Hi, a rental firm wants a two-armed robot torso on a lifting column. Its customers roll it to a bench or rack and drive it remotely to record training data. Crews change weekly, so expect knocks, sills and people grabbing whatever sticks out. No loose cables outside, please. It's for dry indoor floors, and we'd build 300 a year.

The arms must follow a person's arm, elbow swing included, reach 500 mm from shoulder to fingertip and carry 3 kg in each hand. The hands should open to 80 mm and grip with 100 N. The operator needs a view from the head and from each hand. It has to take things off a platform 400 mm above the floor and put them down to its side without being rolled. The body should rise at least 400 mm, in 10 seconds or less. Lowered, it has to stay under 1.85 m tall for the vans, pass an 850 mm doorway and take up no more than 750 mm of floor front to back, casters included. Keep it under 55 kg. I want it to stand a 10 degree tilt in any working pose.

The firm's chargers are for 13-cell lithium packs, 46.8 V nominal. Plan on two hours at an average of 210 W, and a pack change without tools. There must be a stop button that a bystander can reach, and it must cut the drives without relying on software. When power goes, neither column nor torso may drop. We're a machining and assembly shop with lathes and three-axis mills. We can't wind motors or grind gears, and castings and mouldings come from outside.

# The design

**What the work asks of each joint**

The load sits 118 mm beyond the wrist flange, and the flange is 405 mm from the shoulder roll axis. At full stretch 3 kg gives 29.4 N × 0.523 m = 15.4 N m at the shoulder. The arm itself, about 5.3 kg, adds some 12, so shoulder roll needs about 27 N m, and shoulder pitch, whose axis lies 14 mm further off, about 28. The elbow needs 29.4 × 0.340 = 10 N m plus the forearm, about 14. Wrist pitch needs 29.4 × 0.202 = 5.9 plus the hand, about 7.3.

**Decisions**

1. **A telescopic column, not a mast.** A carriage on a fixed rail is simpler. But for 400 mm of lift the rail would stand to at least 1,458 mm, directly behind a chest that spans 1,166 to 1,456 mm when lowered, and the torso could not turn. Three nested aluminium extrusions, 124, 116 and 108 mm across, leave the space above the waist free. Each of the two moving stages travels 225 mm, 450 in all. At full lift 262 and 258 mm of tube still overlap, on acetal pads with 0.15 mm of play.

2. **One motor, two self-locking screws.** The motor rides on the middle stage and turns two Tr14x3 screws, one against the foot and one under the inner tube, so both stages move evenly. The top stage is rated at 700 N, which is 71 kg; the whole robot with both loads is 57 kg. Two screws at 700 N need 1,400 × 0.003 / (2π × 0.33) = 2.0 N m. The motor gives 1.5 × 48/32 = 2.25. The thread's lead angle of about 4.4° is below its friction angle, 5.9° even at a friction of 0.1, so the column holds without power.

3. **A steel cross on four braked casters.** A full 12 mm plate over the same footprint would weigh 635 × 645 × 12 × 7.85e-6 = 39 kg, against about 15 for a cross, and would break the mass limit. Tipped onto its front legs, each carries 280 N at up to 376 mm from the column's foot, with its wheel trailing outward: 105 N m on 2,160 mm³, or 49 MPa. The front legs are the longer ones, because the robot works ahead of itself.

4. **A waist that bows and turns.** Upright and lowered, the fingertips hang 856 mm above the floor. Bowing to 135° brings the shoulders to about 810 mm and the fingertips to 257. Yaw of ±155° about the spine does the setting down at the side, once the torso is upright again.

5. **One joint layout in three sizes.** Eighteen hollow modules share one construction: frameless motor, planetary set, crossed-roller output bearing, two encoders, driver board. A single 10:1 stage would be faster and easier to back-drive, but the middle motor would give 0.3 × 10 × 0.96 = 2.9 N m where 27 is needed. Three stages give:
   - small (wrist pitch and yaw, grippers): 0.07 × 120.8 × 0.96³ = 7.5 N m, rated 7.4
   - middle (shoulder, elbow, wrist roll): 0.3 × 112.5 × 0.96³ = 29.9, rated 29.5, peak 35
   - large (waist yaw): 0.8 × 57.1 × 0.96³ = 40, peak 88

   Waist pitch has a fourth stage: 130 N m rated, 200 peak.

6. **A brake at the waist only.** It gives 1.1 N m at the rotor, × 226.8 = 250 N m at the joint, against about 134 in the worst pose. Brakes in fourteen arm joints would lengthen every arm module, so the arms have none and sag without power. Each of their driver boards shorts its motor's windings when power goes, so that they sink slowly; how slowly is to be tested. Whether the firm's crews can work beside that must be asked; if not, shoulders and elbows need brakes.

7. **Forks that hold a joint from both sides.** An overhung hub would put every knock on one bearing. The waist pitch, shoulder roll and both bending wrist joints get a fork with an idler bearing opposite the output; the other joints, the elbow among them, rest on their crossed-roller bearing alone. The forks are split, since a one-piece fork cannot pass over the barrel with its journal.

8. **Hands.** A 24-tooth pinion drives two racks, and each finger rides on a linear guide. Limited to 2.9 N m, the pinion gives 2.9 / 0.012 / 2 = 120 N a jaw. Each jaw travels 45 mm. Acetal guards fill the wedges between pinion and racks.

9. **A torso frame that carries, shells that don't.** Two 3 mm aluminium plates, a floor, a side web, two shoulder mounts and a neck plate take the loads. The battery slides in from the left flank and latches. A steel washer spreads a knock on the head over the neck's top.

**Leads and stopping**

- Power, RS-485 and the hand cameras' pairs run through the joints' bores: 4 mm in the small modules, 6 in the middle, 10 at the waist. A coiled lead follows the column.
- Each arm is fused at 10 A, waist and lift at 15, and the thinner wrist bus at 5.
- The stop button is behind the column's head. Its two contacts each open one of two switches in series after a second of braking, without software. As the drives' rail falls, the waist brake drops.

**Bought**

Motors, gear sets, bearings, lead screws with nuts, lift motor, casters, brake, linear guides, battery, computers, cameras, fans.

**How the pieces are made**

- Arm links, forks and fingers: investment-cast A356, with seats machined on the links and forks. The numbers are too small for casting dies, and the curved shapes would be slow on three-axis mills.
- Module housings, covers, flanges: turned, then milled and drilled.
- Drive deck, stage floor, stage cap, riser, waist drum, torso floor and mounts: milled 6061, mostly from two sides. Stand tube and switch post: sawn and tapped. Stop rings: turned.
- Lift gears, gripper pinions and racks: C45, teeth milled with form cutters, unground.
- Column tubes: extruded 6063, with screw ports in the section.
- Base cross and frame plates: laser-cut, drilled and tapped.
- Torso shells, neck cowl, elbow caps: moulded PC-ABS. Head shell and face rim: sintered nylon.

**Order of assembly**

1. Build and test the modules, each closed with its inner lead plugged.
2. Build the lift drive on its deck; nest the tubes over it; close with the foot plate; bolt to the cross.
3. Add riser, waist drum and waist pitch module.
4. Build each arm from the shoulder outward, plugging each lead before its link is closed.
5. Build the torso frame on the yaw module; add arms, boards, head, shells and battery.
6. Mate the waist coupling, close the waist fork, zero the joints.

For service, each torso shell comes off by four screws, and so does the gripper once its pinion and jaws are removed. The riser takes two M8 eye bolts for hoisting the column.

**Check against the brief**

| Target | Verdict |
|---|---|
| 500 mm reach | Met, 553 |
| Follows a person's arm | Met in layout, seven axes an arm; the shoulder roll's inward travel ends at the chest |
| 3 kg a hand | **Missed** in the worst poses: the controller's tipping limit bars bowing with both loads stretched far ahead, and whether they may be held closer in is a question for the rental firm. The shoulder itself holds 3 kg at full stretch. That takes 27 to 28 N m, which a 101:1 gear set, rated 26.5, would bear only for a limited time. The 29.5 of the 112.5:1 set is only 5% over the 28, so the arm must be weighed before the sets are ordered. The wrist pitch has 7.4 for its 7.3, so the hand must be weighed too; if it is over, that joint needs a higher ratio |
| Open 80 mm, grip 100 N | Met, 90 mm and 120 N |
| Views from head and hands | Met, stereo camera and two wrist cameras |
| Driven remotely, to record data | Radio and cameras are in; the link's delay and the storage are to be worked out |
| Platform at 400 mm | Reach met; the tipping moment there is near the controller's limit, to be tested |
| Set down at the side | Met by ±155° of yaw onto surfaces from about 860 mm up, since the torso straightens before it turns; lower ones to be tested. Full stretch sideways when bowed asks about 54 N m, over the 40 rating, under the 88 peak, so only until the driver's heat sum has the load set down; that time must be worked out |
| Rise 400 mm in 10 s | Met, 450 mm at 60 mm/s; 400 takes 6.7 s |
| Under 1.85 m | Met, 1,645 mm |
| 850 mm doorway | Met, 734 mm with the pedals swung out |
| 750 mm floor depth | Met, 744 mm, measured the same way |
| Under 55 kg | Met as drawn, about 51; the larger pack adds 2.45 × 2.2 / 9 = 0.6 and the yaw's brake over 0.25, so about 3 kg is left, to be weighed |
| 10° tilt | **Missed**: estimated 9.8° forward, 5.1° backward and 6.9° sideways, to be tested |
| Two hours at 210 W | **Missed** with an aged pack, only just met with a new one: 46.8 × 9 / 210 = 2.0 h, without reserve. The pack must have 210 × 2 / 46.8 / 0.8 = 11.2 Ah, to allow for 20% ageing; whether its cells fit the present bay is to be checked |
| Pack change without tools | Met, it latches by hand. Its 13 cells in series suit the chargers; which plug those have must be asked |
| Stop button in reach, without software | Met by design from behind, 982 mm up or 1,432 at full lift, to be tested; the button faces backward, so someone in front has to go round to it, and the firm must say if it needs a second one at the side. One in front would draw a hand between the arms, and a bow would hide it |
| No drop of column or torso | **Missed** in the yaw, met for the lift and the bow. The arms sag, and the yaw has no brake, so a bowed torso with uneven loads can turn about its spine. It must get one, stronger than the bow's, whose 1.1 × 57.1 = 63 N m barely tops the 54. The torso must grow by 10 mm or more to house it |
| No loose cables | Met but for about 15 mm of the waist and stop leads, which show beside the drum, above the riser; they need a guard there, which isn't drawn yet |
| Knocks and sills | To be tested |
| Dry indoor floors | Suitable; not sealed against dust or water |

The tilt figures already rely on the controller, which is to hold the moment about the waist to 85 N m with the column down and 60 at full lift. Legs 35 mm shorter at each end would stand only 8° forward and 3.3° backward: with the centre of mass up to 1.1 m above the floor, 35 / 1,100 adds 1.8°. Sideways they add nothing: the wheels can swing in to 240 mm from the middle, and 60 N m shifts the robot's 559 N by 107 mm, which leaves 133 / 1,100, or 6.9°. Backward they swing in to 155 mm, and the weight starts some 50 mm ahead of the middle: 155 + 50 − 107 leaves 98, or 5.1°. Forward they swing in to 347 mm: 347 − 50 − 107 leaves 190, or 9.8°. The 6 mm of floor depth left are for the casters' play, so for 10° all round those limits must fall, at full lift by some 2 N m ahead, by 54 behind, where 155 + 50 − 194 leaves 11 mm, or 6 N m, and by 34 with the load out to the side, since 240 − 1,100 × tan 10° leaves 46 mm, or 26 N m. That costs nearly all reach behind, and some to the side and at full lift. The 400 mm platform, which is worked ahead with the column down, must stay in reach; whether it does at 10° is to be tested. If it closed flush, the column would shear a finger at either gap. So the sleeve ends 50 mm lower than that and the middle tube 25, and a stop ring on each lead screw keeps 25 mm open at both gaps. A hand needs 100 mm, so the column also sinks the last 100 − 25 = 75 mm of each stage at 5 mm/s and backs off from an obstacle. The lift stays 450 mm, but the overlaps shrink to 312 − 50 = 262 and 283 − 25 = 258 mm, and the sway is to be tested.

**It can still tip and swing**

The yaw's brake, the larger pack, the guard over the waist's leads and the tipping limits are not in the model that follows. Release waits for all of them.

design.py (build123d, millimetres) builds the pieces and their assembly, and ends with product, the parts list, where each made piece names the folder of its shop programs. Part 1 of 4:

FILE: design.py
"""Dual-arm torso on a three-stage lifting column. It faces -y; its left is +x."""
import math
from dataclasses import dataclass, replace
from functools import cache

from build123d import *


# ---------------------------------------------------------------- axes
BASE_TOP, SLEEVE_TOP, RISER_TOP = 118, 903, 1008
STAGE_STROKE, STAGE_SPEED = 225, 30  # each of two moving stages: 450 of lift at 60 mm/s
WAIST = (0, -50, 1058)
YAW_FACE = 107  # along the spine from the waist pitch axis
SHOULDER, SHOULDER_RISE = (103, 0, 354), 16
ROLL_OUT, ROLL_DOWN = 38, 14
ARM_OUT, ARM_SEAM = 6, 81
ELBOW_AHEAD, ELBOW_DOWN = 16, 102
FOREARM_OUT, FOREARM_BACK, FOREARM_LENGTH = 2, 10, 100
WRIST_PITCH_DOWN, WRIST_YAW_DOWN, FLANGE_DOWN = 38, 46, 38
JAW_STROKE = 45

BOW, JAW_OPEN = 103, 30
ARM_AXES = {"shoulder pitch": (-177, 153), "shoulder roll": (-23, 129), "shoulder yaw": (-150, 150), "elbow": (-60, 120),
            "wrist roll": (-113, 113), "wrist pitch": (-92.5, 92.5), "wrist yaw": (-92.5, 92.5)}
ARM_POSE = {"left": (-101, 18, 8, 82, -98, -3, 3), "right": (-114, 10, 4, 91, -89, -9, -3.5)}

WORK = [
    (0.8, 92, 0, 45, (-89.8, 10.6, -0.9, 69.9, -104.7, -11.5, -6.7), (-90.9, 13.7, 1.4, 60.1, -91.2, -2.6, -22.3)),
    (0.7, 76, 0, 45, (-71.9, 10.3, -11.9, 52.3, -111.9, -17.6, -20.6), (-77.4, 12.5, -5, 51.9, -97.5, -3.9, -32.2)),
    (0.8, 55, 0, 45, (-52.4, 12, -20.5, 32, -111.9, -22.8, -40.5), (-57.3, 12.6, -13.8, 33.5, -105.8, -11, -49)),
    (1, 28, 0, 45, (-34.6, 14.2, -26.5, 16.6, -110.4, -22.7, -63.2), (-36.2, 13.1, -22.6, 15.5, -110.3, -22.8, -69.1)),
    (1.2, 2, 0, 45, (-21.9, 13.3, -28.9, 15.5, -111.9, -17.6, -76.5), (-21.2, 12.7, -29.4, 10.3, -111.9, -31.1, -82.7)),
    (2, 2, 45, 10, (-39.5, 7.8, -19, 38.4, -111.9, -8.2, -75.2), (-38.1, 9.8, -20.7, 29.8, -111.9, -22.2, -84.3)),
]

# ---------------------------------------------------------------- fits and fasteners
SLIP, PRESS, BEARING_PRESS, LEAD_IN, GAP, CLAMP_GAP = 0.04, 0.03, 0.008, 0.3, 0.5, 0.4
WALL, SEAM, DRAFT = 2.5, 0.4, 1  # of the mouldings
SLOPE = math.tan(math.radians(DRAFT))
PITCH = {2: 0.4, 2.5: 0.45, 3: 0.5, 4: 0.7, 5: 0.8, 6: 1, 8: 1.25}
CLEARANCE = {2: 2.4, 2.5: 2.9, 2.9: 3.4, 3: 3.4, 4: 4.5, 5: 5.5, 6: 6.6, 8: 9}
HEAD = {2: 3.8, 2.5: 4.5, 2.9: 5.5, 3: 5.5, 4: 7, 5: 8.5, 6: 10, 8: 13}
HEX_KEY = {2: 1.5, 2.5: 2, 2.9: 2, 3: 2.5, 4: 3, 5: 4, 6: 5, 8: 6}
CAP, SUNK, TAPPING = "ISO4762", "ISO10642", "TAPPING"  # screws in metal and lock nuts are set with threadlocker
BUSH = (7, 9, 3)
HERE, FLIP = Location(), Rot(180, 0, 0)
SIDE_VIEW, FRONT_VIEW = Plane.YZ.location, Plane.XZ.location  # sketches in (y, z) along +x, and in (x, z) along -y
X, Y, Z = Vector(1, 0, 0), Vector(0, 1, 0), Vector(0, 0, 1)
CUT, KEEP = Mode.SUBTRACT, Mode.INTERSECT


def facing(point, way, across=None):
    """A frame at a point, its z along way and its x along across."""
    return Plane(origin=point, z_dir=way, x_dir=across).location


def bolt_circle(diameter, count, start=45):
    return [Rot(0, 0, start + 360 * k / count) * Pos(diameter / 2, 0) for k in range(count)]


def corners(x, y):
    return [(x, y), (-x, y), (-x, -y), (x, -y)]


@dataclass
class Hole:
    """Drilled from the origin of a frame along its -z."""
    at: Location
    d: float
    depth: float
    tap: float = 0
    tap_depth: float = 0
    sink: float = 0
    flat: bool = False
    ream: bool = False
    through: bool = False


@dataclass
class Screws:
    """A set of like screws: each spot is under a head, and grip is the length that passes the clamped piece."""
    size: float
    length: float
    grip: float
    spots: list
    kind: str = CAP

    @property
    def name(self):
        word = {CAP: "Cap screw M", SUNK: "Countersunk screw M", TAPPING: "Tapping screw "}[self.kind]
        return f"{word}{self.size}x{self.length}"

    def moved(self, frame):
        return replace(self, spots=[frame * spot for spot in self.spots])

    def clear(self, counterbore=0):
        sink = 2.24 * self.size if self.kind == SUNK else 0
        heads = [Hole(spot * Pos(0, 0, counterbore), HEAD[self.size] + 0.5, counterbore, flat=True) for spot in self.spots if counterbore]
        return heads + [Hole(spot, CLEARANCE[self.size], self.grip, sink=sink, through=True) for spot in self.spots]

    def tapped(self, through=0):
        mouths, engaged = [spot * Pos(0, 0, -self.grip) for spot in self.spots], self.length - self.grip
        if self.kind == TAPPING:
            return [Hole(mouth, 2.3, engaged + 1) for mouth in mouths]
        pitch = PITCH[self.size]
        thread = through or engaged + 2 * pitch
        return [Hole(mouth, self.size - pitch, through or thread + 2 * pitch, self.size, thread, through=bool(through)) for mouth in mouths]

    def threads(self, through=0):
        return [{"male": False, "d": self.size, "pitch": PITCH[self.size], "from": hole.at.position,
                 "to": (hole.at * Pos(0, 0, -hole.tap_depth)).position} for hole in self.tapped(through)]


# ---------------------------------------------------------------- features, added to the piece that is being built
def outline(points):
    """A closed sketch through (x, y) or (x, y, corner radius)."""
    with BuildSketch() as sketch:
        with BuildLine():
            Polyline([p[:2] for p in points], close=True)
        make_face()
        for x, y, radius in (p for p in points if len(p) == 3 and p[2]):
            fillet(sketch.vertices().sort_by_distance((x, y, 0))[0], radius)
    return sketch.face()


def both_sides(points):
    """The right half of an outline, completed by its mirror image."""
    return [*points, *[(-p[0], *p[1:]) for p in reversed(points) if p[0]]]


def prism(sketch, z0, z1, at=HERE, mode=Mode.ADD):
    extrude(sketch.moved(at * Pos(0, 0, min(z0, z1))), abs(z1 - z0), dir=Plane(at).z_dir, mode=mode)


def drafted(sketch, z0, z1, at=HERE, mode=Mode.ADD):
    """A prism that widens from z0 to z1."""
    extrude(sketch.moved(at * Pos(0, 0, z0)), abs(z1 - z0), dir=Plane(at).z_dir * math.copysign(1, z1 - z0), taper=-DRAFT, mode=mode)


def rectangle(xs, ys, radius=0):
    return outline([(xs[i], ys[j], radius) for i, j in ((0, 0), (1, 0), (1, 1), (0, 1))])


def block(xs, ys, zs, radius=0, at=HERE, mode=Mode.ADD):
    prism(rectangle(xs, ys, radius), *zs, at, mode)


def boss(d, z0, z1, at=HERE, mode=Mode.ADD):
    with Locations(at * Pos(0, 0, (z0 + z1) / 2)):
        Cylinder(d / 2, abs(z1 - z0), mode=mode)


def bore(d, z0, z1, at=HERE):
    boss(d, z0, z1, at, CUT)


def turned(profile, at=HERE, mode=Mode.ADD):
    """Revolves a profile of (diameter, z) about z."""
    half = outline([(p[0] / 2, *p[1:]) for p in profile]).moved(at * FRONT_VIEW)
    revolve(half, Axis(at.position, Plane(at).z_dir), mode=mode)


def core_pin(d, z0, z1, at=HERE, mode=Mode.ADD):
    """A pin that widens from z0 to z1."""
    turned([(0, z0), (d, z0), (d + 2 * SLOPE * abs(z1 - z0), z1), (0, z1)], at, mode)


def drill(holes):
    tools = []
    for hole in holes:
        down = Plane(hole.at * FLIP)
        tools.append(Solid.make_cylinder(hole.d / 2, hole.depth, down))
        if hole.tap:
            tools.append(Solid.make_cylinder(hole.tap / 2, hole.tap_depth, down))
        if hole.sink:
            tools.append(Solid.make_cone(hole.sink / 2, hole.d / 2, (hole.sink - hole.d) / 2, down))
    if tools:
        add(tools, mode=CUT)


def span(size, middle=0):
    return middle - size / 2, middle + size / 2


def section(z, x0, x1, y0, y1, n):
    """A closed curve at height z. n: 2 is an ellipse, 6 nearly square."""
    x, y, a, b = (x0 + x1) / 2, (y0 + y1) / 2, (x1 - x0) / 2, (y1 - y0) / 2
    rays = [(math.sin(k * math.pi / 12), math.cos(k * math.pi / 12)) for k in range(13)]
    rim = [(u / (size := (abs(u) ** n + abs(v) ** n) ** (1 / n)), v / size) for u, v in rays]
    return Wire([Edge.make_spline([Vector(x + s * a * u, y + s * b * v, z) for u, v in rim],
                                  [X * (way * s * a * math.pi / 12) for way in (1, -1)], parameters=list(range(13)), scale=False) for s in (1, -1)])


def even(rows, count=14):
    """Rows at even steps, on curves that pass through the given ones and never overshoot them."""
    steps = [math.hypot(b[0] - a[0], max(abs(v - u) for u, v in zip(a[1:5], b[1:5]))) for a, b in zip(rows, rows[1:])]
    rates = [[(v - u) / h for u, v in zip(a, b)] for a, b, h in zip(rows, rows[1:], steps)]
    slopes = [rates[0], *([2 * p * q / (p + q) if p * q > 0 else 0 for p, q in zip(a, b)] for a, b in zip(rates, rates[1:])), rates[-1]]
    count, out = max(count, round(sum(steps) / 12)), []
    for i in range(count):
        s, k = i * sum(steps) / (count - 1), 0
        while k < len(steps) - 1 and s > steps[k]:
            s, k = s - steps[k], k + 1
        t, h = s / steps[k], steps[k]
        out.append([(1 + 2 * t) * (1 - t) ** 2 * a + t * (1 - t) ** 2 * h * p + t * t * (3 - 2 * t) * b + t * t * (t - 1) * h * q
                    for a, b, p, q in zip(rows[k], rows[k + 1], slopes[k], slopes[k + 1])])
    return out


@cache
def skin(rows, eared=False, count=14):
    """A smooth solid through rows (z, x0, x1, y0, y1, n). eared: the first section is swung about y into a round end."""
    sections = [section(*row) for row in even(rows, count)]
    solid = Solid.make_loft(sections)
    if not eared:
        return solid
    end = Face.revolve(sections[0].edges().sort_by(Axis.X)[0], 180, Axis.Y)
    lid = solid.faces().filter_by(Plane.XY).sort_by(Axis.Z)[-1]
    return Solid(Shell([end, *(face for face in solid.faces() if not face.is_same(lid))])).fix()


def half_skin(rows, side, parting):
    """What lies of a centred skin to one side of y = parting, with draft from there. The rows give n for the front and for the back."""
    sections, count = [], 36 if side > 0 else 20
    rays = [(math.cos(k * math.pi / count), math.sin(k * math.pi / count)) for k in range(count + 1)]
    for z, _, half, y0, y1, *fullness in even(rows):
        depth, n = (y1 if side > 0 else y0) - parting, fullness[side > 0]
        rim = [(u / (size := (abs(u) ** n + abs(v) ** n) ** (1 / n)), v / size) for u, v in rays]
        lean = 1.5 * SLOPE * abs(depth)
        points = [Vector((half - lean * v) * u, parting + depth * v, z) for u, v in rim]
        ways = [Vector(-lean, way * depth) * (math.pi / count) for way in (1, -1)]
        sections.append(Wire([Edge.make_spline(points, ways, parameters=list(range(count + 1)), scale=False), Edge.make_line(points[-1], points[0])]))
    return Solid.make_loft(sections)


def lofted(rows, at=HERE, mode=Mode.ADD, eared=False, count=14):
    add(skin(rows, eared, count).moved(at), mode=mode)


def centred(*rows):
    """Rows from (z, half width, y0, y1, n)."""
    return tuple((z, -half, half, *rest) for z, half, *rest in rows)


GEAR_MODULE, BACKLASH, PRESSURE_ANGLE = 1, 0.08, math.radians(20)


def gear_sketch(teeth):
    """Involute teeth, the first on +x."""
    pitch = GEAR_MODULE * teeth / 2
    base, root, tip = pitch * math.cos(PRESSURE_ANGLE), pitch - 1.25 * GEAR_MODULE, pitch + GEAR_MODULE
    start = max(base, root)

    def point(radius, tooth, flank):
        angle = math.acos(min(base / radius, 1))
        half = (math.pi * GEAR_MODULE / 2 - BACKLASH) / (2 * pitch) + math.tan(PRESSURE_ANGLE) - PRESSURE_ANGLE - math.tan(angle) + angle
        turn = math.tau * tooth / teeth + flank * half
        return Vector(radius * math.cos(turn), radius * math.sin(turn))

    edges = []
    for k in range(teeth):
        for flank in (-1, 1):
            edges.append(Edge.make_three_point_arc(*(point(r, k, flank) for r in (start, (start + tip) / 2, tip))))
            if start > root:
                edges.append(Edge.make_line(point(root, k, flank), point(start, k, flank)))
        edges += [Edge.make_line(point(tip, k, -1), point(tip, k, 1)), Edge.make_line(point(root, k, 1), point(root, k + 1, -1))]
    return Face(Wire(edges))


def mirrored(piece):
    with BuildPart() as part:
        add(mirror(piece, Plane.YZ, mode=Mode.PRIVATE))
    return part.part


# ---------------------------------------------------------------- standard parts
def make_screw(kind, size, length):
    shank = [(0, -length), (0.76 * size, -length), (size, 0.12 * size - length)]
    top = {CAP: size, TAPPING: 2.4}.get(kind, 0)
    if kind == SUNK:
        head = [(size, -0.62 * size), (2.24 * size, 0)]
    else:
        head = [(size, 0), (HEAD[size], 0), (HEAD[size], 0.9 * top), (0.9 * HEAD[size], top)]
    key = HEX_KEY[size] * (0.8 if kind == SUNK else 1)
    with BuildPart() as part:
        turned([*shank, *head, (0, top)])
        with BuildSketch(Plane.XY.offset(top)):
            RegularPolygon(key / 2, 6, major_radius=False)
        extrude(amount=-size / 2, mode=CUT)
    return part.part


def make_ring(inside, outside, z0, z1, edge=0):
    with BuildPart() as part:
        boss(outside, z0, z1)
        bore(inside, z0, z1)
        if edge:
            chamfer(part.edges().filter_by(GeomType.CIRCLE), edge)
    return part.part


def make_magnet(d, length):
    with BuildPart() as part:
        boss(d, 0, length)
    return part.part


def make_cable_bush():
    inside, outside, length = BUSH
    with BuildPart() as part:
        turned([(inside, 1), (outside + 2, 1), (outside + 2, 0), (outside + 0.4, 0), (outside + 0.4, -length), (inside, -length)])
    return part.part


def bearing_seat(bearing):
    """Diameter and depth."""
    return bearing[1] - BEARING_PRESS, bearing[2]


def make_inner_ring(bearing):
    inside, outside, width = bearing
    return make_ring(inside, inside + 0.32 * (outside - inside), 0, width, 0.2)


def make_outer_ring(bearing):
    """With its rolling elements and shields, which lie a little below its faces."""
    inside, outside, width = bearing
    race, land = inside + 0.32 * (outside - inside) + 0.06, outside - 0.32 * (outside - inside)
    with BuildPart() as part:
        turned([(race, 0.3), (land, 0.3), (land, 0), (outside - 0.4, 0), (outside, 0.2), (outside, width - 0.2),
                (outside - 0.4, width), (land, width), (land, width - 0.3), (race, width - 0.3)])
    return part.part


# ---------------------------------------------------------------- joint modules, their insides
BOARD_THICKNESS, LUG, COVER_SPIGOT, MAGNET_THICKNESS = 1, 4, 1, 1
STATOR_GAP, RIM_WALL, CORD, CORD_SQUEEZE, CARRIER_GRIP = 0.3, 1.4, 1, 0.2, 3
NIP, RETAINER_PILOT = 0.2, 0.8  # each seat is shorter by NIP than its roller bearing's ring, whose width may be 0.12 under
SEAL_WALL, SEAL_LIP, SEAL_BAND, LIP_PRELOAD = 0.6, 0.9, 0.3, 0.12
SLOT_FLOOR, BELL_RADIUS, BELL_Z, BELL_PRESS = 0.4, 1.75, (-1.4, 0.6), 0.25  # the harness leaves each output hub over a bell-mouthed bush
PHASE_TURN, PHASE_SPREAD, OUTPUT_MAGNET_THICKNESS = -90, 32, 1.5
MAGNET_GAP, MAGNET_PLAY, DISH_WALL = 0.7, 0.3, 0.7  # the output's encoder ring is bonded to a gauge, clear of the board and of the rotor's dished disc


@dataclass(frozen=True)
class Module:
    """A hollow joint module. z = 0 is the retainer's front face; the output hub stands above it."""
    name: str
    d: float
    lip: float
    roller: tuple  # crossed-roller bearing: bore, outside, width
    gear: tuple  # planetary set: outside, length
    stator: tuple  # outside, bore, length over its potted windings
    ball: tuple  # rotor bearings: bore, outside, width
    tube: tuple  # outside, wall
    shield: float
    room: float  # for the parts on the board
    cover: float
    hub: tuple  # head, neck, across the flats, height
    bolts: tuple  # in each hub: circle, thread
    dowel: tuple  # two in the output hub: diameter, length, how far they stand out
    screws: tuple  # of the cover: circle, thread, length, count
    way: float  # width of the cable slots
    ratio: float
    rated: float
    peak: float
    speed: float
    suns: tuple  # pitch diameter of each stage's sun; a stage's ratio is 1 + ring / sun
    carrier: tuple  # the last carrier's plate: thickness of its rim, height of its hub
    track: float  # outside of the rotor's encoder ring
    magnet: float  # outside of the output's encoder ring
    leads: tuple  # of the motor: circle, diameter
    ring: float  # pitch diameter of the ring gear
    retainer: tuple  # screws of the roller bearing's retainer: circle, thread, length, count
    port: float  # width of the cover's port, for the bus plug
    shares: tuple  # of each stage in the width of the teeth
    planets: tuple  # of the last stage: count, pin
    brake: float = 0
    like: str = ""  # the size whose other pieces it shares

    @property
    def housing_top(self):
        return -self.lip - RETAINER_PILOT - NIP

    @property
    def gear_top(self):
        return -self.lip - self.roller[2]

    @property
    def ring_top(self):
        return self.gear_top - self.carrier[0]

    @property
    def gear_end(self):
        return self.gear_top - self.gear[1]

    @property
    def stator_top(self):
        return self.gear_end - self.shield

    @property
    def stator_end(self):
        return self.stator_top - self.stator[2]

    @property
    def shield_end(self):
        return self.stator_end - self.shield

    @property
    def magnet_top(self):
        return self.shield_end - self.brake - 0.3

    @property
    def board_top(self):
        return self.shield_end - self.brake - 3

    @property
    def shaft_end(self):
        return self.board_top + MAGNET_GAP + OUTPUT_MAGNET_THICKNESS + MAGNET_PLAY

    @property
    def housing_end(self):
        return self.board_top - BOARD_THICKNESS - COVER_SPIGOT

    @property
    def length(self):
        return -self.board_top + BOARD_THICKNESS + self.room + self.cover

    @property
    def board_d(self):
        return self.stator[0] + 1.4

    @property
    def seal(self):
        """Bore and outside of the lip seal."""
        return self.hub[0] + 0.5, self.roller[1] - 3

    @property
    def rear(self):
        """The frame of the rear hub, which repeats the output hub."""
        return Pos(0, 0, -self.length) * FLIP


# The motors give 0.07, 0.3 and 0.8 N m for good, at 11 to 13 kPa in the air gap, and three times that for seconds. A rated torque is the
# motor's, times the ratio, times 0.96 for each stage. A peak is the driver's limit, which keeps the case-hardened flanks under 1500 MPa.
# Small: three stages of module 0.25, ring 124, suns 40, 28 and 28.
SMALL = Module("Small", 44, 2, (20, 31, 5), (34, 9), (35, 22, 10), (8, 12, 3.5), (5, 0.5), 1.5, 2.5, 1.5,
               (23, 19, 20, 4), (14, 2), (3, 8, 3), (40, 2, 5, 4), 4, 120.8, 7.4, 10, 440,
               suns=(10, 7, 7), carrier=(1.2, 2), track=26, magnet=8, leads=(30, 1.7), ring=31, retainer=(38, 2, 8, 6), port=15,
               shares=(2, 3, 7), planets=(4, 4))
GRIP = replace(SMALL, rated=2.9, peak=2.9)  # as its driver limits it: 120 N on each jaw
# Middle: three stages of module 0.4, ring 112, suns 32, 28 and 28.
MIDDLE = Module("Middle", 60, 3, (35, 46, 5), (48, 12), (50, 31, 17), (10, 15, 4), (7, 0.5), 1.5, 3, 2,
                (38, 33, 34, 7), (27, 3), (5, 8, 2.3), (55.4, 2.5, 6, 4), 5, 112.5, 29.5, 35, 370,
                suns=(12.8, 11.2, 11.2), carrier=(1.6, 3), track=32, magnet=11, leads=(43, 2.3), ring=44.8, retainer=(53, 2.5, 10, 6), port=19,
                shares=(2, 3, 8), planets=(4, 5))
# Large: three stages of module 0.5, ring 132, suns 40, 48 and 52.
LARGE = Module("Large", 86, 3, (50, 66, 8), (72, 14), (74, 48, 20), (17, 23, 4), (12, 1), 2, 3, 4,
               (55, 48, 49, 9), (38, 5), (8, 18, 7), (80.4, 3, 10, 8), 8, 57.1, 40, 88, 420,
               suns=(20, 24, 26), carrier=(2.4, 4), track=44, magnet=17, leads=(66.5, 3.6), ring=66, retainer=(77, 3, 10, 8), port=19,
               shares=(2, 3, 8), planets=(4, 6))
# Braked: three stages of module 0.5, ring 132, suns 40, 48 and 48; a fourth of module 0.75, ring 88, sun 32, five planets 11.8 wide. The gears
# set its rating, which takes 0.67 N m of the motor: the flanks bear 990 MPa, 1230 at peak and 1370 at the 250 N m of a stop on the brake.
BRAKED = replace(LARGE, name="Braked", like="Large", gear=(72, 26), suns=(20, 24, 24, 24), shares=(3, 4, 9, 27), planets=(5, 8),
                 carrier=(3.2, 4), cover=3, brake=10, ratio=226.8, rated=130, peak=200, speed=90)
BRAKE_D, BRAKE_LEAD, COLLAR = 72.5, (-28, 10), (90, 8.5)  # the braked housing's collar stops on the waist drum
BRAKE_SINK = 0.5  # four screws pass the housing and the rear shield's rim into the brake's steel body; their heads lie so far under the drum
BRAKE_SCREWS = Screws(3, 12, (BRAKED.d - BRAKE_D) / 2 - BRAKE_SINK,
                      [spot * facing((0, 0, BRAKED.shield_end - 6.8), X) for spot in bolt_circle(BRAKED.d - 2 * BRAKE_SINK, 4)], SUNK)
DRUM_KEY, DRUM_KEY_AT = (6, 25), facing((BRAKED.d / 2 - 3.5, 0, -27), X, Z)  # DIN 6885 A, 6 x 6 x 25
IDLER, WAIST_IDLER = (20, 27, 4), (50, 62, 6)  # bearings 6704 and 6710
POCKET_CORNER, GROOVE_CORNER, IDLER_FLOAT = 6.2, 10.2, 0.3
HATCH_END, HATCH_CORNER = {SMALL: 19, MIDDLE: 29}, 3.1


def hub_sketch(m, more=0, corner=POCKET_CORNER + 1, relief=0):
    """The head of a hub: round for the pilot, with two flats that clock it. relief widens the round alone."""
    head, _, flats, _ = m.hub
    with BuildSketch() as sketch:
        Circle(head / 2 + more + relief)
        Rectangle(2 * head, flats + 2 * more, mode=KEEP)
        fillet([v for v in sketch.vertices() if abs(v.Y) > 1], corner)
    return sketch.face()


def hub_flats(m, at=HERE):
    height = m.hub[3]
    waste = Face(Wire.make_circle(m.hub[0]), [hub_sketch(m, 0.01).outer_wire()])
    prism(waste, height / 2, height, at, CUT)


def hub_profile(m):
    """From the hub's face to its root: a head, and a neck that a clamp's lip enters."""
    head, neck, _, height = m.hub
    return [(head - 2 * LEAD_IN, height), (head, height - LEAD_IN), (head, height / 2), (neck, height / 2), (neck, 0)]


def hub_screws(m, length, grip, at=HERE, kind=CAP):
    circle, size = m.bolts
    return Screws(size, length, grip, [at * Pos(0, 0, m.hub[3] + grip) * spot for spot in bolt_circle(circle, 4)], kind)


def cover_screws(m):
    circle, size, length, count = m.screws
    grip = m.length + m.housing_end - size
    return Screws(size, length, grip, [m.rear * Pos(0, 0, -size) * spot for spot in bolt_circle(circle, count, 180 / count)])


def cover_dowel(m):
    """Diameter and length; half of it lies in the cover's rim."""
    return m.screws[1], round(2 * (m.length + m.housing_end))


def cover_dowel_spots(m):
    """Two dowels carry the joint's torque from the housing into the cover. The braked housing has its key instead."""
    return [m.rear * Pos(0, 0, -cover_dowel(m)[1] / 2) * spot for spot in bolt_circle(m.screws[0], 2, 90) if not m.brake]


def cover_dowel_holes(m, rise=0):
    d, length = cover_dowel(m)
    return [Hole(spot * Pos(0, 0, rise), d, length / 2 + 0.6, flat=True, ream=True, through=bool(rise)) for spot in cover_dowel_spots(m)]


def retainer_screws(m):
    """They draw the retainer against the roller bearing's outer ring, and that against the housing's shoulder."""
    circle, size, length, count = m.retainer
    return Screws(size, length, -m.housing_top, bolt_circle(circle, count, 180 / count), SUNK)


def planet_spots(m):
    return bolt_circle(m.bolts[0] - 1, 4, 0)


def carrier_screws(m):
    """From the floor of the cable slot they draw the carrier's rim against the roller bearing's inner ring."""
    size = m.bolts[1]
    return Screws(size, {2: 6, 3: 8, 5: 10}[size], CARRIER_GRIP,
                  [Pos(0, 0, m.gear_top + m.carrier[1] + CARRIER_GRIP) * spot for spot in planet_spots(m)[::2]])


def housing_profile(m):
    d, c, top, end, eye, race = m.d - SLIP, LEAD_IN, m.housing_top, m.housing_end, m.seal[1], bearing_seat(m.roller)[0]
    front, shoulder = COLLAR[0] if m.brake else d, m.stator_end - STATOR_GAP
    collar = [(front, -COLLAR[1]), (d, -COLLAR[1])] if m.brake else []
    return [(race, top - c), (race + 2 * c, top), (front - 2 * c, top), (front, top - c), *collar, (d, end), (m.board_d + 0.4, end),
            (m.board_d, end + 0.2), (m.board_d, shoulder), (m.stator[0], shoulder), (m.stator[0], m.stator_top), (m.gear[0] + 2 * c, m.stator_top),
            (m.gear[0], m.stator_top + c), (m.gear[0], m.ring_top), (eye, m.ring_top), (eye, m.gear_top), (race, m.gear_top)]


def retainer_profile(m):
    """It is centred on the roller bearing, and shuts the lip seal in behind a thin wall."""
    d, c, back, pilot, eye = m.d - 0.2, LEAD_IN, -m.lip - RETAINER_PILOT, m.roller[1] + SLIP, m.seal[0] + 0.6
    return [(eye, 0), (d - 2 * c, 0), (d, -c), (d, back), (pilot + 2 * c, back), (pilot, back + c), (pilot, -m.lip), (m.seal[1], -m.lip),
            (m.seal[1], -SEAL_WALL), (eye, -SEAL_WALL)]


def make_retainer(m):
    with BuildPart() as part:
        turned(retainer_profile(m))
        drill(retainer_screws(m).clear())
    return part.part


def board_lug(m):
    """The board is clocked by a lug in a notch of the housing."""
    return Pos(0.5 - m.board_d / 2, 0)


def housing_holes(m):
    notch = Hole(board_lug(m) * Pos(0, 0, m.housing_end) * FLIP, LUG + 1, m.board_top - m.housing_end, flat=True)
    return [*cover_screws(m).tapped(), *retainer_screws(m).tapped(), *cover_dowel_holes(m), notch]


def brake_holes():
    size = BRAKE_SCREWS.size
    return [Hole(spot * Pos(0, 0, BRAKE_SINK), CLEARANCE[size], (BRAKED.d - BRAKED.board_d) / 2 + GAP, sink=2.24 * size + 2 * BRAKE_SINK, through=True)
            for spot in BRAKE_SCREWS.spots]


def drum_key_sketch():
    with BuildSketch() as sketch:
        SlotOverall(DRUM_KEY[1], DRUM_KEY[0])
    return sketch.face()


def make_drum_key():
    with BuildPart() as part:
        prism(drum_key_sketch(), 0, DRUM_KEY[0])
    return part.part


def make_housing(m):
    with BuildPart() as part:
        turned(housing_profile(m))
        if m.brake:
            prism(drum_key_sketch(), 0, DRUM_KEY[0], DRUM_KEY_AT, CUT)
            drill(brake_holes())
        drill(housing_holes(m))
    return part.part


def flange_profile(m):
    seat, tube, height, c = m.roller[0] + BEARING_PRESS, m.tube[0] + 0.1, m.hub[3], LEAD_IN
    return [(tube, height), *hub_profile(m), (m.seal[0] - 2 * c, 0), (m.seal[0], -c), (m.seal[0], -m.lip), (seat, -m.lip),
            (seat, m.gear_top + NIP + c), (seat - 2 * c, m.gear_top + NIP), (tube, m.gear_top + NIP)]


def dowel_spots(m, at=HERE):
    return [at * Pos(0, 0, m.hub[3]) * spot for spot in planet_spots(m)[1::2]]


def dowel_holes(m, at=HERE):
    """In the piece that the hub drives."""
    return [Hole(spot * FLIP, m.dowel[0], m.dowel[2] + 0.4, flat=True, ream=True) for spot in dowel_spots(m, at)]


def make_dowel(d, length):
    """m6, for a reamed H7 hole."""
    with BuildPart() as part:
        boss(d + 0.01, 0, length)
        chamfer(part.edges().filter_by(GeomType.CIRCLE), 0.2)
    return part.part


def carrier_hub(m):
    """Diameter of the recess that takes it."""
    return m.roller[0] - 3


def tube_bore(m):
    return m.tube[0] - 2 * m.tube[1]


def make_hub_bush(m):
    inside, outside, (low, high) = tube_bore(m), tube_bore(m) + 2 * BELL_RADIUS + BELL_PRESS, BELL_Z
    with BuildPart() as part:
        turned([(inside, low), (outside, low), (outside, high), (inside, high, BELL_RADIUS)])
    return part.part


def flange_holes(m):
    """Each reamed hole takes a dowel at its front and a pin of the carrier at its back."""
    screws, length = carrier_screws(m), m.hub[3] - m.gear_top - m.carrier[1]
    pins = [Hole(spot, m.dowel[0], length + 1, ream=True, through=True) for spot in dowel_spots(m)]
    bush = Hole(Pos(0, 0, m.hub[3]), tube_bore(m) + 2 * BELL_RADIUS, m.hub[3] - BELL_Z[0], flat=True)
    return hub_screws(m, m.hub[3], 0).tapped() + pins + screws.clear(counterbore=length - screws.grip) + [bush]


def make_flange(m):
    with BuildPart() as part:
        turned(flange_profile(m))
        hub_flats(m)
        block(span(m.d), span(m.way), (SLOT_FLOOR, m.hub[3]), mode=CUT)
        bore(carrier_hub(m), m.gear_top, m.gear_top + m.carrier[1])
        drill(flange_holes(m))
    return part.part


def cover_profile(m):
    """In the frame of the rear hub. The braked module has a journal for the idler in place of that hub."""
    d, c, rim, cup = m.d - 0.2, LEAD_IN, -m.length - m.housing_end, m.board_d - 2 * RIM_WALL
    journal, top = WAIST_IDLER[0] + BEARING_PRESS, GAP + WAIST_IDLER[2] if m.brake else m.hub[3]
    hub = [(journal - 2 * c, top), (journal, top - c), (journal, GAP), (journal + 3, GAP), (journal + 3, 0)] if m.brake else hub_profile(m)
    return [(m.tube[0] + 2, top), *hub, (d - 2 * c, 0), (d, -c), (d, rim), (m.board_d - SLIP, rim), (m.board_d - SLIP, rim - COVER_SPIGOT),
            (cup, rim - COVER_SPIGOT), (cup, -m.cover), (m.tube[0] + 2, -m.cover)]


def cover_holes(m):
    mounting = [] if m.brake else hub_screws(m, 0, 0).tapped(through=m.hub[3] + m.cover)
    dowels = [replace(hole, at=m.rear.inverse() * hole.at) for hole in cover_dowel_holes(m, m.length + m.housing_end)]
    return cover_screws(m).moved(m.rear.inverse()).clear() + mounting + dowels


def port_sketch(m):
    """One of the board's two sockets looks out of it, and is plugged with the cover on."""
    return rectangle((m.hub[0] / 2 + 1.5, m.d / 2 + 3), span(m.port), 2.1)


def make_cover(m):
    size = m.screws[1]
    notch = HEAD[size] + 0.5
    with BuildPart() as part:
        turned(cover_profile(m))
        if not m.brake:
            hub_flats(m)
        for spot in cover_screws(m).moved(m.rear.inverse()).spots:
            block((-notch / 2, 2 * notch), span(notch), (0, size), notch / 2 - 0.1, spot, CUT)
        prism(port_sketch(m), -m.length, 0, mode=CUT)
        drill(cover_holes(m))
    return part.part


def shield_profile(m, rear=False):
    """z = 0 is the outer face; the bearing's pocket opens toward the rotor. The rear one has a rim that reaches to the board's O-ring."""
    seat, eye, top, plate, c = m.ball[1] + 0.03, m.ball[1] - 1.2, 1 + m.ball[2], m.shield - STATOR_GAP, LEAD_IN
    d, cup, rim = (m.board_d if rear else m.gear[0]) - SLIP, m.board_d - 2 * RIM_WALL, m.board_top + CORD - CORD_SQUEEZE - m.shield_end
    edge = [(cup, 0), (cup, rim), (d, rim), (d, plate - 0.2), (d - 0.4, plate)] if rear else [(d - 2 * c, 0), (d, c), (d, plate)]
    return [(eye, 0), *edge, (seat + 3, plate), (seat + 3, top), (seat + 2 * c, top), (seat, top - c), (seat, 1), (eye, 1)]


def phase_ways(m):
    """Each of the motor's three leads runs straight from the stator to its hole in the board."""
    return [Rot(0, 0, PHASE_TURN + k * PHASE_SPREAD) * Pos(m.leads[0] / 2, 0) for k in (-1, 0, 1)]


def phase_holes(m, z, depth):
    return [Hole(spot * Pos(0, 0, z) * FLIP, m.leads[1] + 0.5, depth, through=True) for spot in phase_ways(m)]


def rear_shield_holes(m):
    rim = [Pos(0, 0, -m.shield_end) * spot * Pos(0, 0, BRAKE_SINK - (m.d - m.board_d) / 2) for spot in BRAKE_SCREWS.spots if m.brake]
    return phase_holes(m, 0, m.shield) + [Hole(at, CLEARANCE[BRAKE_SCREWS.size], RIM_WALL + GAP, through=True) for at in rim]


def make_shield(m, rear=False):
    with BuildPart() as part:
        turned(shield_profile(m, rear))
        drill(rear_shield_holes(m) if rear else [])
    return part.part


def board_ring_bore(m):
    return math.floor(m.board_d - 2 * CORD)


def make_board_ring(m):
    """An O-ring, drawn free. It presses the board on the cover's spigot and the rear shield on its shoulder."""
    with BuildPart() as part:
        Torus((board_ring_bore(m) + CORD) / 2, CORD / 2)
    return part.part


def shaft_profile(m):
    journal, collar, hollow, c = m.ball[0] + BEARING_PRESS, m.ball[0] + 1.2, m.tube[0] + 0.6, LEAD_IN
    top, end, inset = gear_stages(m)[0][1], m.shaft_end, 1 + m.ball[2]
    return [(hollow, top), (journal - 2 * c, top), (journal, top - c), (journal, m.gear_end - inset), (collar, m.gear_end - inset),
            (collar, m.shield_end + inset), (journal, m.shield_end + inset), (journal, end + c), (journal - 2 * c, end), (hollow, end)]


def shaft_flat(m):
    return m.ball[0] / 2 - 0.4


def make_shaft(m):
    with BuildPart() as part:
        turned(shaft_profile(m))
        block(span(m.d), (shaft_flat(m), m.d), (m.gear_end, 0), mode=CUT)  # drives the sun
        if m.brake:
            block(span(m.d), (shaft_flat(m), m.d), (-m.length, m.shield_end), mode=CUT)
    return part.part


def tube_ends(m):
    return m.board_top + MAGNET_GAP, BELL_Z[0]


def make_tube(m):
    return make_ring(tube_bore(m), m.tube[0], *tube_ends(m))


def board_sketch(m, blend=1):
    """A disc that runs into its lug by two hollow arcs."""
    r, lug = m.board_d / 2 - 0.1, board_lug(m).position
    x = ((r + blend) ** 2 - (LUG / 2 + blend) ** 2 + lug.X ** 2) / (2 * lug.X)
    centres = [Vector(x, s * math.sqrt((r + blend) ** 2 - x ** 2)) for s in (1, -1)]
    rim, root = [c.normalized() * r for c in centres], [lug + (c - lug).normalized() * LUG / 2 for c in centres]
    with BuildSketch() as sketch:
        with BuildLine():
            ThreePointArc(rim[0], X * r, rim[1])
            ThreePointArc(root[0], lug - X * LUG / 2, root[1])
            RadiusArc(rim[0], root[0], blend)
            RadiusArc(root[1], rim[1], blend)
        make_face()
    return sketch.face()


def make_driver_board(m):
    with BuildPart() as part:
        prism(board_sketch(m), 0, BOARD_THICKNESS)
        bore(m.tube[0], 0, BOARD_THICKNESS)
    return part.part


HEAT_PADS = {MIDDLE: (30, 5, 14), LARGE: (46, 10, 20.5)}  # length, width, and distance from the axis
PAD_SQUEEZE = 0.5


def make_heat_pad(m):
    """Drawn free. It lies on the vias of the bridge, and leads their heat into the cover."""
    length, width, out = HEAT_PADS[m]
    with BuildPart() as part:
        block(span(length), span(width, out), (BOARD_THICKNESS, BOARD_THICKNESS + m.room + PAD_SQUEEZE))
    return part.part


def make_stator(m):
    """Twelve wound teeth inside a yoke, potted with their end turns."""
    outside, inside, _ = m.stator
    with BuildPart() as part:
        with BuildSketch():
            Circle((outside - SLIP) / 2)
            Circle(inside / 2, mode=CUT)
            with PolarLocations(inside / 2, 12):
                Rectangle(0.7 * (outside - inside), 1.2, mode=CUT)
        extrude(amount=m.stator[2])
    return part.part


def make_rotor(m):
    """A magnet ring on a web, which leaves room for the shields' bearing pockets."""
    hub, rim, outside = m.ball[0] + 1.2 + SLIP, m.ball[1] + 4, m.stator[1] - 0.8
    top, end, inset = m.stator[2] - GAP, GAP, m.ball[2] - m.shield + 1
    with BuildPart() as part:
        turned([(hub, top - inset), (rim, top - inset), (rim, top), (outside, top), (outside, end), (rim, end), (rim, end + inset),
                (hub, end + inset)])
    return part.part


def make_ring_gear(m):
    return make_ring(m.ring, m.gear[0] - SLIP, m.gear_end, m.ring_top, 0.2)


def shaft_hole(m):
    """Keyed by the shaft's flat, with play for retaining compound."""
    with BuildSketch() as sketch:
        Circle((m.ball[0] + SLIP) / 2)
        add(rectangle(span(m.d), (shaft_flat(m) + SLIP / 2, m.d)), mode=CUT)
    return sketch.face()


def gear_stages(m):
    """Where the teeth of each stage begin and end; they widen toward the output, and a carrier's plate lies between two stages."""
    shares, between = m.shares, min(m.gear[1] / 12, 1.2)
    unit = (m.gear[1] - m.carrier[0] - 0.4 - between * (len(m.suns) - 1)) / sum(shares)
    starts = [m.gear_end + 0.3 + unit * sum(shares[:k]) + between * k for k in range(len(m.suns))]
    return [(start, start + unit * share) for start, share in zip(starts, shares)]


def make_sun(m):
    low, high = gear_stages(m)[0]
    with BuildPart() as part:
        boss(m.suns[0], low, high)
        prism(shaft_hole(m), m.gear_end, 0, mode=CUT)
        lead_in(m.ball[0] - 0.4, Pos(0, 0, low) * FLIP)
    return part.part


def make_carrier(m):
    """The planet stages. The last carrier clamps the roller bearing and drives the flange by two pins. Teeth and later suns."""
    (rim, hub), stages, usual = m.carrier, gear_stages(m), (4, m.bolts[1])
    ceilings, planets = [*(low for low, _ in stages[1:]), m.gear_top - GAP], [*[usual] * (len(stages) - 1), m.planets]
    with BuildPart() as part:
        boss(m.roller[0] + 3.4, m.gear_top - rim, m.gear_top)
        boss(carrier_hub(m) - 0.4, m.gear_top, m.gear_top + hub - NIP)
        for spot in planet_spots(m)[1::2]:
            boss(m.dowel[0] + 0.01, m.gear_top, m.hub[3] - m.dowel[1] + m.dowel[2] - GAP, spot)
        for sun, (low, high), ceiling, (count, pin) in zip(m.suns, stages, ceilings, planets):
            for spot in bolt_circle((sun + m.ring) / 2, count):
                boss((m.ring - sun) / 2 - 0.3, low, high, spot)
                boss(pin, high, ceiling, spot)
        for (_, high), (low, _) in zip(stages, stages[1:]):
            boss(m.ring - 2, high + 0.1, low)
        bore(m.tube[0] + 0.6, m.gear_end, m.ring_top)
        bore(m.tube[0] + 0.1, m.ring_top, 0)  # a second seat for the cable tube
        drill(carrier_screws(m).tapped(through=rim + hub))
    return part.part


def seal_profile(m):
    """A rim with a lip that leans toward the grease and runs on a narrow band. Drawn free: the flange bends the lip aside with 0.05 to
    0.15 N a mm, so that it drags 0.04 to 0.1 N m."""
    tip, outside, top, end = m.seal[0] - 2 * LIP_PRELOAD, m.seal[1] + 0.2, -SEAL_WALL, 0.1 - m.lip
    root = outside - 2 * SEAL_LIP
    return [(tip, end), (tip, end + SEAL_BAND), (root - 1.5, top), (outside, top), (outside, end), (root, end), (root, top - SEAL_LIP),
            (tip + 2 * SEAL_LIP, end)]


def make_seal(m):
    with BuildPart() as part:
        turned(seal_profile(m))
    return part.part


def make_rotor_magnet(m):
    """A dished aluminium disc with 14 poles of bonded NdFeB in the outer 2 mm, as many as the motor has; its sensor finds 33 to 47 mT.
    Inward their field dies away to 0.35, 0.2 and 0.07 mT at the output's sensor, which errs by 0.8, 0.4 and 0.2 degrees for it."""
    eye, dish, floor, t = m.ball[0] + SLIP, m.magnet + 2 * MAGNET_PLAY, m.shaft_end - m.magnet_top, MAGNET_THICKNESS
    hub = dish + 2 * DISH_WALL
    with BuildPart() as part:
        turned([(eye, floor), (dish, floor), (dish, -t), (m.track, -t), (m.track, 0), (hub, 0), (hub, floor + t), (eye, floor + t)])
    return part.part


def make_output_magnet(m):
    """Two poles across it. Its sensor, which works from 20 to 100 mT, finds 66 to 83 at a pole and 25 to 29 between them."""
    return make_ring(m.tube[0] + SLIP, m.magnet, 0, OUTPUT_MAGNET_THICKNESS)


def make_brake():
    """The coil, springs and plates of the waist's spring-applied brake."""
    top, end, d = BRAKED.shield_end, BRAKED.shield_end - BRAKED.brake, BRAKE_D
    with BuildPart() as part:
        turned([(26, top), (d, top), (d, end), (26, end), (26, top - 3.6), (61, top - 3.6), (61, top - 1.4), (26, top - 1.4)])
        drill(phase_holes(BRAKED, end, BRAKED.brake) + BRAKE_SCREWS.tapped())
    return part.part


def make_brake_disc():
    top = BRAKED.shield_end
    with BuildPart() as part:
        boss(60, top - 3.5, top - 1.5)
        boss(24, top - 9, top - 0.5)
        prism(shaft_hole(BRAKED), top - 9, top, mode=CUT)
    return part.part


# ---------------------------------------------------------------- seats for the modules; stock is what a casting leaves to the mill
def hub_pocket(m, at, stock):
    prism(hub_sketch(m, -PRESS / 2 - stock, POCKET_CORNER), 0, m.hub[3] - stock, at, CUT)


def socket(m, at, stock):
    """A bore for the housing, with a keyed pocket for the rear hub."""
    bore(m.d - 2 * stock, stock - m.length - GAP, 1, at)
    prism(hub_sketch(m, SLIP / 2 - stock, POCKET_CORNER), -1, m.hub[3] - stock, at * m.rear, CUT)


def hatch_sketch(m):
    return rectangle((m.hub[0] / 2 + 1, HATCH_END[m]), span(m.port), HATCH_CORNER)


def hatch(m, at):
    """In a socket's floor, over the cover's port: the plug goes in here once the module is seated. An idler's ear or the elbow cap hides it."""
    prism(hatch_sketch(m), -2 * m.length, -m.length, at, CUT)


def lead_in(d, at):
    turned([(0, 0), (d + 1, 0), (d - 1, -1), (0, -1)], at, CUT)


def groove_sketch(m, stock=0):
    return hub_sketch(m, SLIP / 2 - stock, GROOVE_CORNER, relief=0.2)


def groove_ends(m, stock=0):
    return m.hub[3] / 2 - SLIP / 2 + stock, m.hub[3] + SLIP / 2 - stock

def clamp_seat(m, at, stock, skirt=0):
    """A lip that grips a hub's neck, a milled groove that fits the faces and flats of its head, and a skirt over the housing."""
    bore(m.hub[1] - 2 * stock, 0, m.hub[3] - 1, at)
    prism(groove_sketch(m, stock), *groove_ends(m, stock), at, CUT)
    if skirt:
        bore(m.d + 1, -skirt, GAP, at)


def tool_seat(m, at, stock, skirt):
    """The wrist flange's pilot."""
    bore(m.d + 1 - 2 * stock, -skirt - 1, -stock, at)
    prism(hub_sketch(m, SLIP / 2 - stock, POCKET_CORNER), -1, m.hub[3] + 0.2 - stock, at, CUT)


@dataclass
class Recess:
    """Room for the harness, sunk into the wall of a bore by a T-slot cutter along the x of a module's frame."""
    at: Location
    d: float
    shift: float
    z0: float
    z1: float

    def cut(self):
        bore(self.d, self.z0, self.z1, self.at * Pos(self.shift, 0))


# ---------------------------------------------------------------- forks: two halves that close on a joint and clamp the next module
@dataclass(eq=False)
class Fork:
    """The joint's axis is y and the stem points to -z. The drive half lies at -y, the idler half at +y.
    The halves bear on each other at a heel and on the held hub's neck, with the screws between, so these put no thrust on the joint."""
    rows: tuple
    gap: float  # from the middle to each ear
    crotch: float
    corner: float
    drive: Module
    idler: tuple
    held: Module
    held_at: Location
    skirt: float
    screws: Screws
    channel: tuple  # the harness's way down the drive ear, (y, z)
    hollow: tuple = ()
    eye: float = 0
    heel: float = 2.4
    slit: float = CLAMP_GAP  # 0: the halves meet face to face, and their end is the wrist flange
    lug: tuple = ()  # on the rim of each ear: diameter, width, angle

    @property
    def drive_at(self):
        return facing((0, GAP - self.gap, 0), -Y, -Z)

    @property
    def idler_at(self):
        return facing((0, self.gap, 0), Y, X)

    def opening(self):
        return outline([(-self.gap, 200), (-self.gap, -self.crotch, self.corner), (self.gap, -self.crotch, self.corner), (self.gap, 200)])

    def holes(self, side):
        return self.screws.clear(counterbore=self.rows[-1][4] - self.screws.grip + 4) if side > 0 else self.screws.tapped()


def cross_screws(size, length, grip, places):
    return Screws(size, length, grip, [facing((x, grip, z), Y) for x, z in places])


WRIST_ROWS = centred((0, 23, -31, 31, 2.6), (-10, 23, -31, 31, 2.6), (-19, 24, -31, 31, 2.4), (-28, 28.4, -31.5, 31.5, 2), (-38, 32, -32, 32, 2))
WRIST_FORK = Fork(WRIST_ROWS, 22, 27, 3, SMALL, IDLER, MIDDLE, Pos(0, 0, -WRIST_PITCH_DOWN - GAP) * Rot(0, 0, 90), 0,
                  cross_screws(3, 12, 6, [(-23.5, -32.5), (23.5, -32.5)]), ((-26, -8), (-26, -30), (-20, -34.5)))
HAND_ROWS = centred((0, 23, -31, 31, 2.6), (-10, 23, -31, 31, 2.6), (-19, 24, -31, 31, 2.4), (-28, 28.2, -30.5, 30.5, 2.2),
                    (-38, 29, -29.5, 29.5, 2.1))
GRIPPER_INSET = 2.5
HAND_FORK = Fork(HAND_ROWS, 22, 27, 3, SMALL, IDLER, SMALL, Pos(0, 0, GRIPPER_INSET - FLANGE_DOWN) * Rot(0, 0, -90), GRIPPER_INSET,
                 cross_screws(2.5, 12, 7, [(-16, -31), (16, -31)]), ((-26, -8), (-26, -39)), slit=0)
WAIST_FORK = Fork(centred((0, 48, -60, 60, 4.5), (-25, 48, -60, 60, 4.5), (-55, 48, -60, 60, 4.2), (-68, 47.5, -56, 56, 3.2),
                          (-80, 46.5, -47.5, 47.5, 2.1), (GAP - YAW_FACE, 46, -46, 46, 2)),
                  41, 58, 14, BRAKED, WAIST_IDLER, LARGE, Pos(0, 0, -YAW_FACE), 0,
                  cross_screws(5, 20, 10, [(x, z) for x in (-35, 35) for z in (-80, -99)]), ((-51, -20), (-51, -60), (-44, -70), (-25, -84)),
                  centred((-62, 28, -46, 46, 3), (-76, 27, -40, 40, 2.6), (-93, 26, -37, 37, 2.4)), eye=24, heel=5, lug=(8, 8, 40))
WAIST_FORK_AT = facing((0, 0, 0), -Z, -Y)  # in the torso's frame

GRIPPER_SCREWS = Screws(2.5, 40, 35, [facing((x, y, -35), -Z) for x, y in corners(9, 22.8)])
HAND_FLANGE_HOLES = GRIPPER_SCREWS.moved(Pos(0, 0, -FLANGE_DOWN)).tapped()


def fork_holes(fork, side):
    flange = [hole for hole in HAND_FLANGE_HOLES if fork is HAND_FORK and hole.at.position.Y * side > 0]
    return fork.holes(side) + flange + (dowel_holes(fork.drive, fork.drive_at) if side < 0 else [])


def idler_seat(idler):
    """Diameter and depth. The outer ring slides to its place as the fork is closed, and its retaining compound sets afterwards."""
    return idler[1] + 0.03, idler[2] + IDLER_FLOAT


def fork_face(fork, side, stock=0):
    """Where a half ends in y."""
    return side * (fork.slit / 2 if fork.slit else -stock)


@cache
def make_fork_half(fork, side, stock=0):
    """side: -1 the drive half, 1 the idler half."""
    (seat, width), face = idler_seat(fork.idler), fork_face(fork, side, stock)
    with BuildPart() as part:
        lofted(fork.rows, eared=True)
        if stock and not fork.slit:
            extrude(Face(section(*fork.rows[-1])), stock, dir=-Z)
        if fork.lug:
            d, thickness, angle = fork.lug
            boss(d, 0, -side * (fork.gap + thickness), FRONT_VIEW * Rot(0, 0, angle) * Pos(fork.rows[0][2] - GAP, 0))
        prism(fork.opening(), -100, 100, SIDE_VIEW, CUT)
        block(span(200), (face, -100 * side), span(300), mode=CUT)
        if fork.slit:
            for x in sorted({spot.position.X for spot in fork.screws.spots}):
                block(span(2 * fork.screws.size, x), (face, -side * stock), span(fork.heel, -fork.crotch - 0.3 - fork.heel / 2))
        (clamp_seat if fork.slit else tool_seat)(fork.held, fork.held_at, stock, fork.skirt)
        if fork.hollow:
            lofted(fork.hollow, mode=CUT)
            bore(fork.held.hub[1] - 8, 0, 16, fork.held_at)
        if fork.eye:
            bore(fork.eye, -100, 100, FRONT_VIEW)
        if side < 0:
            hub_pocket(fork.drive, fork.drive_at, stock)
            way = outline([(1, fork.channel[0][1]), *fork.channel, (1, fork.channel[-1][1])])
            prism(way, *span(fork.drive.way + 1), SIDE_VIEW, CUT)
        else:
            bore(seat - 2 * stock, -1, width - stock, fork.idler_at)
        if not stock:
            if side > 0:
                lead_in(seat, fork.idler_at)
            drill(fork_holes(fork, side))
    return part.part


COUPLING, COUPLING_AT = (19, 25, 9), Pos(0, -20, WAIST_FORK.hollow[0][0]) * FLIP  # in the waist fork's hollow


def make_coupling():
    with BuildPart() as part:
        block(span(COUPLING[0]), span(COUPLING[1]), (0, COUPLING[2]), 1)
        block(span(4), (-8, 4), (COUPLING[2], COUPLING[2] + 2))  # latch
    return part.part


def make_eye_plug():
    """Closes the eye of the waist fork below its surface."""
    with BuildPart() as part:
        boss(WAIST_FORK.eye - 0.2, 0, 4)
        bore(WAIST_FORK.eye - 3.2, 1.5, 4)
    return part.part


def idler_boss(gap, at, stock):
    """The journal behind a barrel; at is the frame of the module in it."""
    root, d = GAP - 2 * gap, IDLER[0] + BEARING_PRESS + 2 * stock
    boss(IDLER[0] + 2, root + 1, root - stock, at)
    turned([(0, root), (d, root), (d, root - IDLER[2] + 1), (d - 2, root - IDLER[2]), (0, root - IDLER[2])] if stock else
           [(0, root), (d, root), (d, root - IDLER[2] + 0.4), (d - 0.8, root - IDLER[2]), (0, root - IDLER[2])], at)


# ---------------------------------------------------------------- shoulder yoke: y is the roll axis, the stem points to -z
YOKE_ROWS = ((0, -36, 36, -43, 43, 4), (-12, -34.5, 37, -43, 43, 3.8), (-30, -28.5, 39, -41, 41, 3.2), (-50, -25.5, 40, -36, 36, 2.4),
             (-64, -28, 40, -34.5, 34.5, 2), (-ARM_SEAM, -28, 40, -34, 34, 2))
YAW_INSET, YOKE_GAP, YOKE_CROTCH, YOKE_CORNER, YOKE_CRADLE = 21, 32.5, 36, 11, 70
YOKE_LIP = (32, -32, 22)  # the outer wall rises toward the hood in a U: its inner face, its rim, and the radius of the U
YOKE_PARTING = (20, -56)  # the idler ear is let into the back of the stem, behind this y and above this z
YOKE_TROUGH, YOKE_FLOOR = 28, -47.5  # under the hood, for the harness and the yaw hub's screws
YOKE_CHANNEL = ((-38, -15), (-37.7, -34), (-35, -41), (-29, -45))  # the harness's way down the drive ear, (y, z)
YOKE_DRIVE_AT, YOKE_IDLER_AT = facing((0, GAP - YOKE_GAP, 0), -Y, -Z), facing((0, YOKE_GAP, 0), Y, X)
YOKE_HUB_AT = Pos(ARM_OUT, 0, YAW_INSET - ARM_SEAM)
YOKE_HUB_SCREWS = hub_screws(MIDDLE, 12, YOKE_FLOOR - YOKE_HUB_AT.position.Z - MIDDLE.hub[3], YOKE_HUB_AT, SUNK)
YOKE_SCREWS = Screws(4, 16, 8, [facing((ARM_OUT + x, YOKE_PARTING[0] + 8, -43), Y) for x in (-19, 19)])
YOKE_DOWEL, YOKE_DOWELS = (3, 8), [facing((ARM_OUT + x, YOKE_PARTING[0], -51), Y) for x in (-19, 19)]
YOKE_HOLES = {
    -1: [*YOKE_SCREWS.tapped(), *YOKE_HUB_SCREWS.clear(), *dowel_holes(MIDDLE, YOKE_DRIVE_AT),
         Hole(Pos(ARM_OUT, 0, YOKE_FLOOR), 8, YOKE_HUB_SCREWS.grip, sink=11, through=True),
         *(Hole(spot, YOKE_DOWEL[0], YOKE_DOWEL[1] / 2 + 1, ream=True) for spot in YOKE_DOWELS)],
    1: [*YOKE_SCREWS.clear(counterbore=10), *(Hole(spot * FLIP, YOKE_DOWEL[0], YOKE_DOWEL[1] / 2 + 1, ream=True) for spot in YOKE_DOWELS)]}


@cache
def yoke_opening():
    """A rounded U between the ears, a cradle for the hood's barrel, and the trough."""
    def notch(floor, corner):
        return outline([(-YOKE_GAP, 100), (-YOKE_GAP, floor, corner), (YOKE_GAP, floor, corner), (YOKE_GAP, 100)])

    wall, rim, sweep_radius = YOKE_LIP
    with BuildPart() as part:
        prism(notch(-YOKE_CROTCH, YOKE_CORNER), -100, 100, SIDE_VIEW)
        block((-120, wall), span(2 * YOKE_GAP + 1), span(200), YOKE_CORNER + 1, mode=KEEP)
        prism(notch(rim, sweep_radius), -100, 100, SIDE_VIEW)
        boss(YOKE_CRADLE, -YOKE_GAP, YOKE_GAP, FRONT_VIEW)
        block(span(YOKE_TROUGH, ARM_OUT), (YOKE_FLOOR, 0), span(2 * YOKE_GAP - 5), 1, FRONT_VIEW)
        prism(outline([(0, YOKE_CHANNEL[0][1]), *YOKE_CHANNEL, (0, YOKE_CHANNEL[-1][1])]), *span(MIDDLE.way + 1), SIDE_VIEW)
    return part.part


@cache
def make_yoke_half(side, stock=0):
    """side: -1 the stem with the drive ear, 1 the idler ear."""
    (face, step), (seat, width) = YOKE_PARTING, idler_seat(IDLER)
    with BuildPart() as part:
        lofted(YOKE_ROWS, eared=True, count=20)
        add(yoke_opening(), mode=CUT)
        if side < 0:
            block(span(200), (face + stock, 100), (step, 100), mode=CUT)
            bore(MIDDLE.d + 1, -YAW_INSET, GAP, YOKE_HUB_AT)
            hub_pocket(MIDDLE, YOKE_HUB_AT, stock)
            hub_pocket(MIDDLE, YOKE_DRIVE_AT, stock)
        else:
            block(span(200), (face - stock, 100), (step + CLAMP_GAP, 100), mode=KEEP)
            bore(seat - 2 * stock, -1, width - stock, YOKE_IDLER_AT)
        if not stock:
            if side > 0:
                lead_in(seat, YOKE_IDLER_AT)
            drill(YOKE_HOLES[side])
    return part.part


# ---------------------------------------------------------------- shoulder bracket: z is the pitch axis, +x points to the armpit
PITCH_FACE, SHOULDER_BARREL, HOOD_HALF = -4.5, 68, 31.8
# One hood from the round root to the barrel: z, its crown, its underside, and the radius of its edges
HOOD_ROWS = ((PITCH_FACE + GAP, -34, 26, 29), (5, -34, 26, 28), (14, -33, 27, 19), (26, -29.5, 28, 9), (40, -23.5, 29, 4.5), (58, -13, 30, 2.6))
ROLL_AT = facing((ROLL_DOWN, GAP - YOKE_GAP, ROLL_OUT), -Y, (-ROLL_DOWN, 0, -ROLL_OUT))
ROLL_SCREWS = hub_screws(MIDDLE, 10, 4, ROLL_AT * MIDDLE.rear)
BRACKET_CLAMP = Screws(3, 12, 5, [facing((5, y, -0.3), X) for y in (-23.5, 23.5)])
BRACKET_RECESS = Recess(ROLL_AT, 32, 22.7, -49.5, -29.5)
BRACKET_HOLES = ROLL_SCREWS.clear(counterbore=4.5) + BRACKET_CLAMP.tapped()
BRACKET_CAP_TOP = 3.4
BRACKET_CAP_HOLES = BRACKET_CLAMP.clear(counterbore=20)


@cache
def hood():
    rows = even([(z, crown, under, -HOOD_HALF, HOOD_HALF, edge) for z, crown, under, edge in HOOD_ROWS], 10)
    return Solid.make_loft([rectangle((x0, x1), (y0, y1), edge).outer_wire().moved(Pos(0, 0, z)) for z, x0, x1, y0, y1, edge in rows])


@cache
def make_shoulder_bracket(stock=0):
    with BuildPart() as part:
        boss(SHOULDER_BARREL, 2 * (GAP - YOKE_GAP), 0, ROLL_AT)
        fillet(part.edges().filter_by(GeomType.CIRCLE), 2.5)
        add(hood())
        block((0, 50), span(80), (-10, BRACKET_CAP_TOP + 0.2), mode=CUT)
        prism(groove_sketch(MIDDLE, 1), 1, BRACKET_CAP_TOP + 0.3)  # the hub's whole face bears on the bracket
        clamp_seat(MIDDLE, Pos(0, 0, PITCH_FACE), stock)
        idler_boss(YOKE_GAP, ROLL_AT, stock)
        socket(MIDDLE, ROLL_AT, stock)
        if not stock:
            lead_in(MIDDLE.d, ROLL_AT)
            BRACKET_RECESS.cut()
            hatch(MIDDLE, ROLL_AT)
            drill(BRACKET_HOLES)
    return part.part


def make_shoulder_clamp(stock=0):
    with BuildPart() as part:
        add(hood())
        block((CLAMP_GAP, 50), span(80), (-10, BRACKET_CAP_TOP), mode=KEEP)
        clamp_seat(MIDDLE, Pos(0, 0, PITCH_FACE), stock)
        prism(groove_sketch(MIDDLE, stock), 0, 10, mode=CUT)
        if not stock:
            drill(BRACKET_CAP_HOLES)
    return part.part
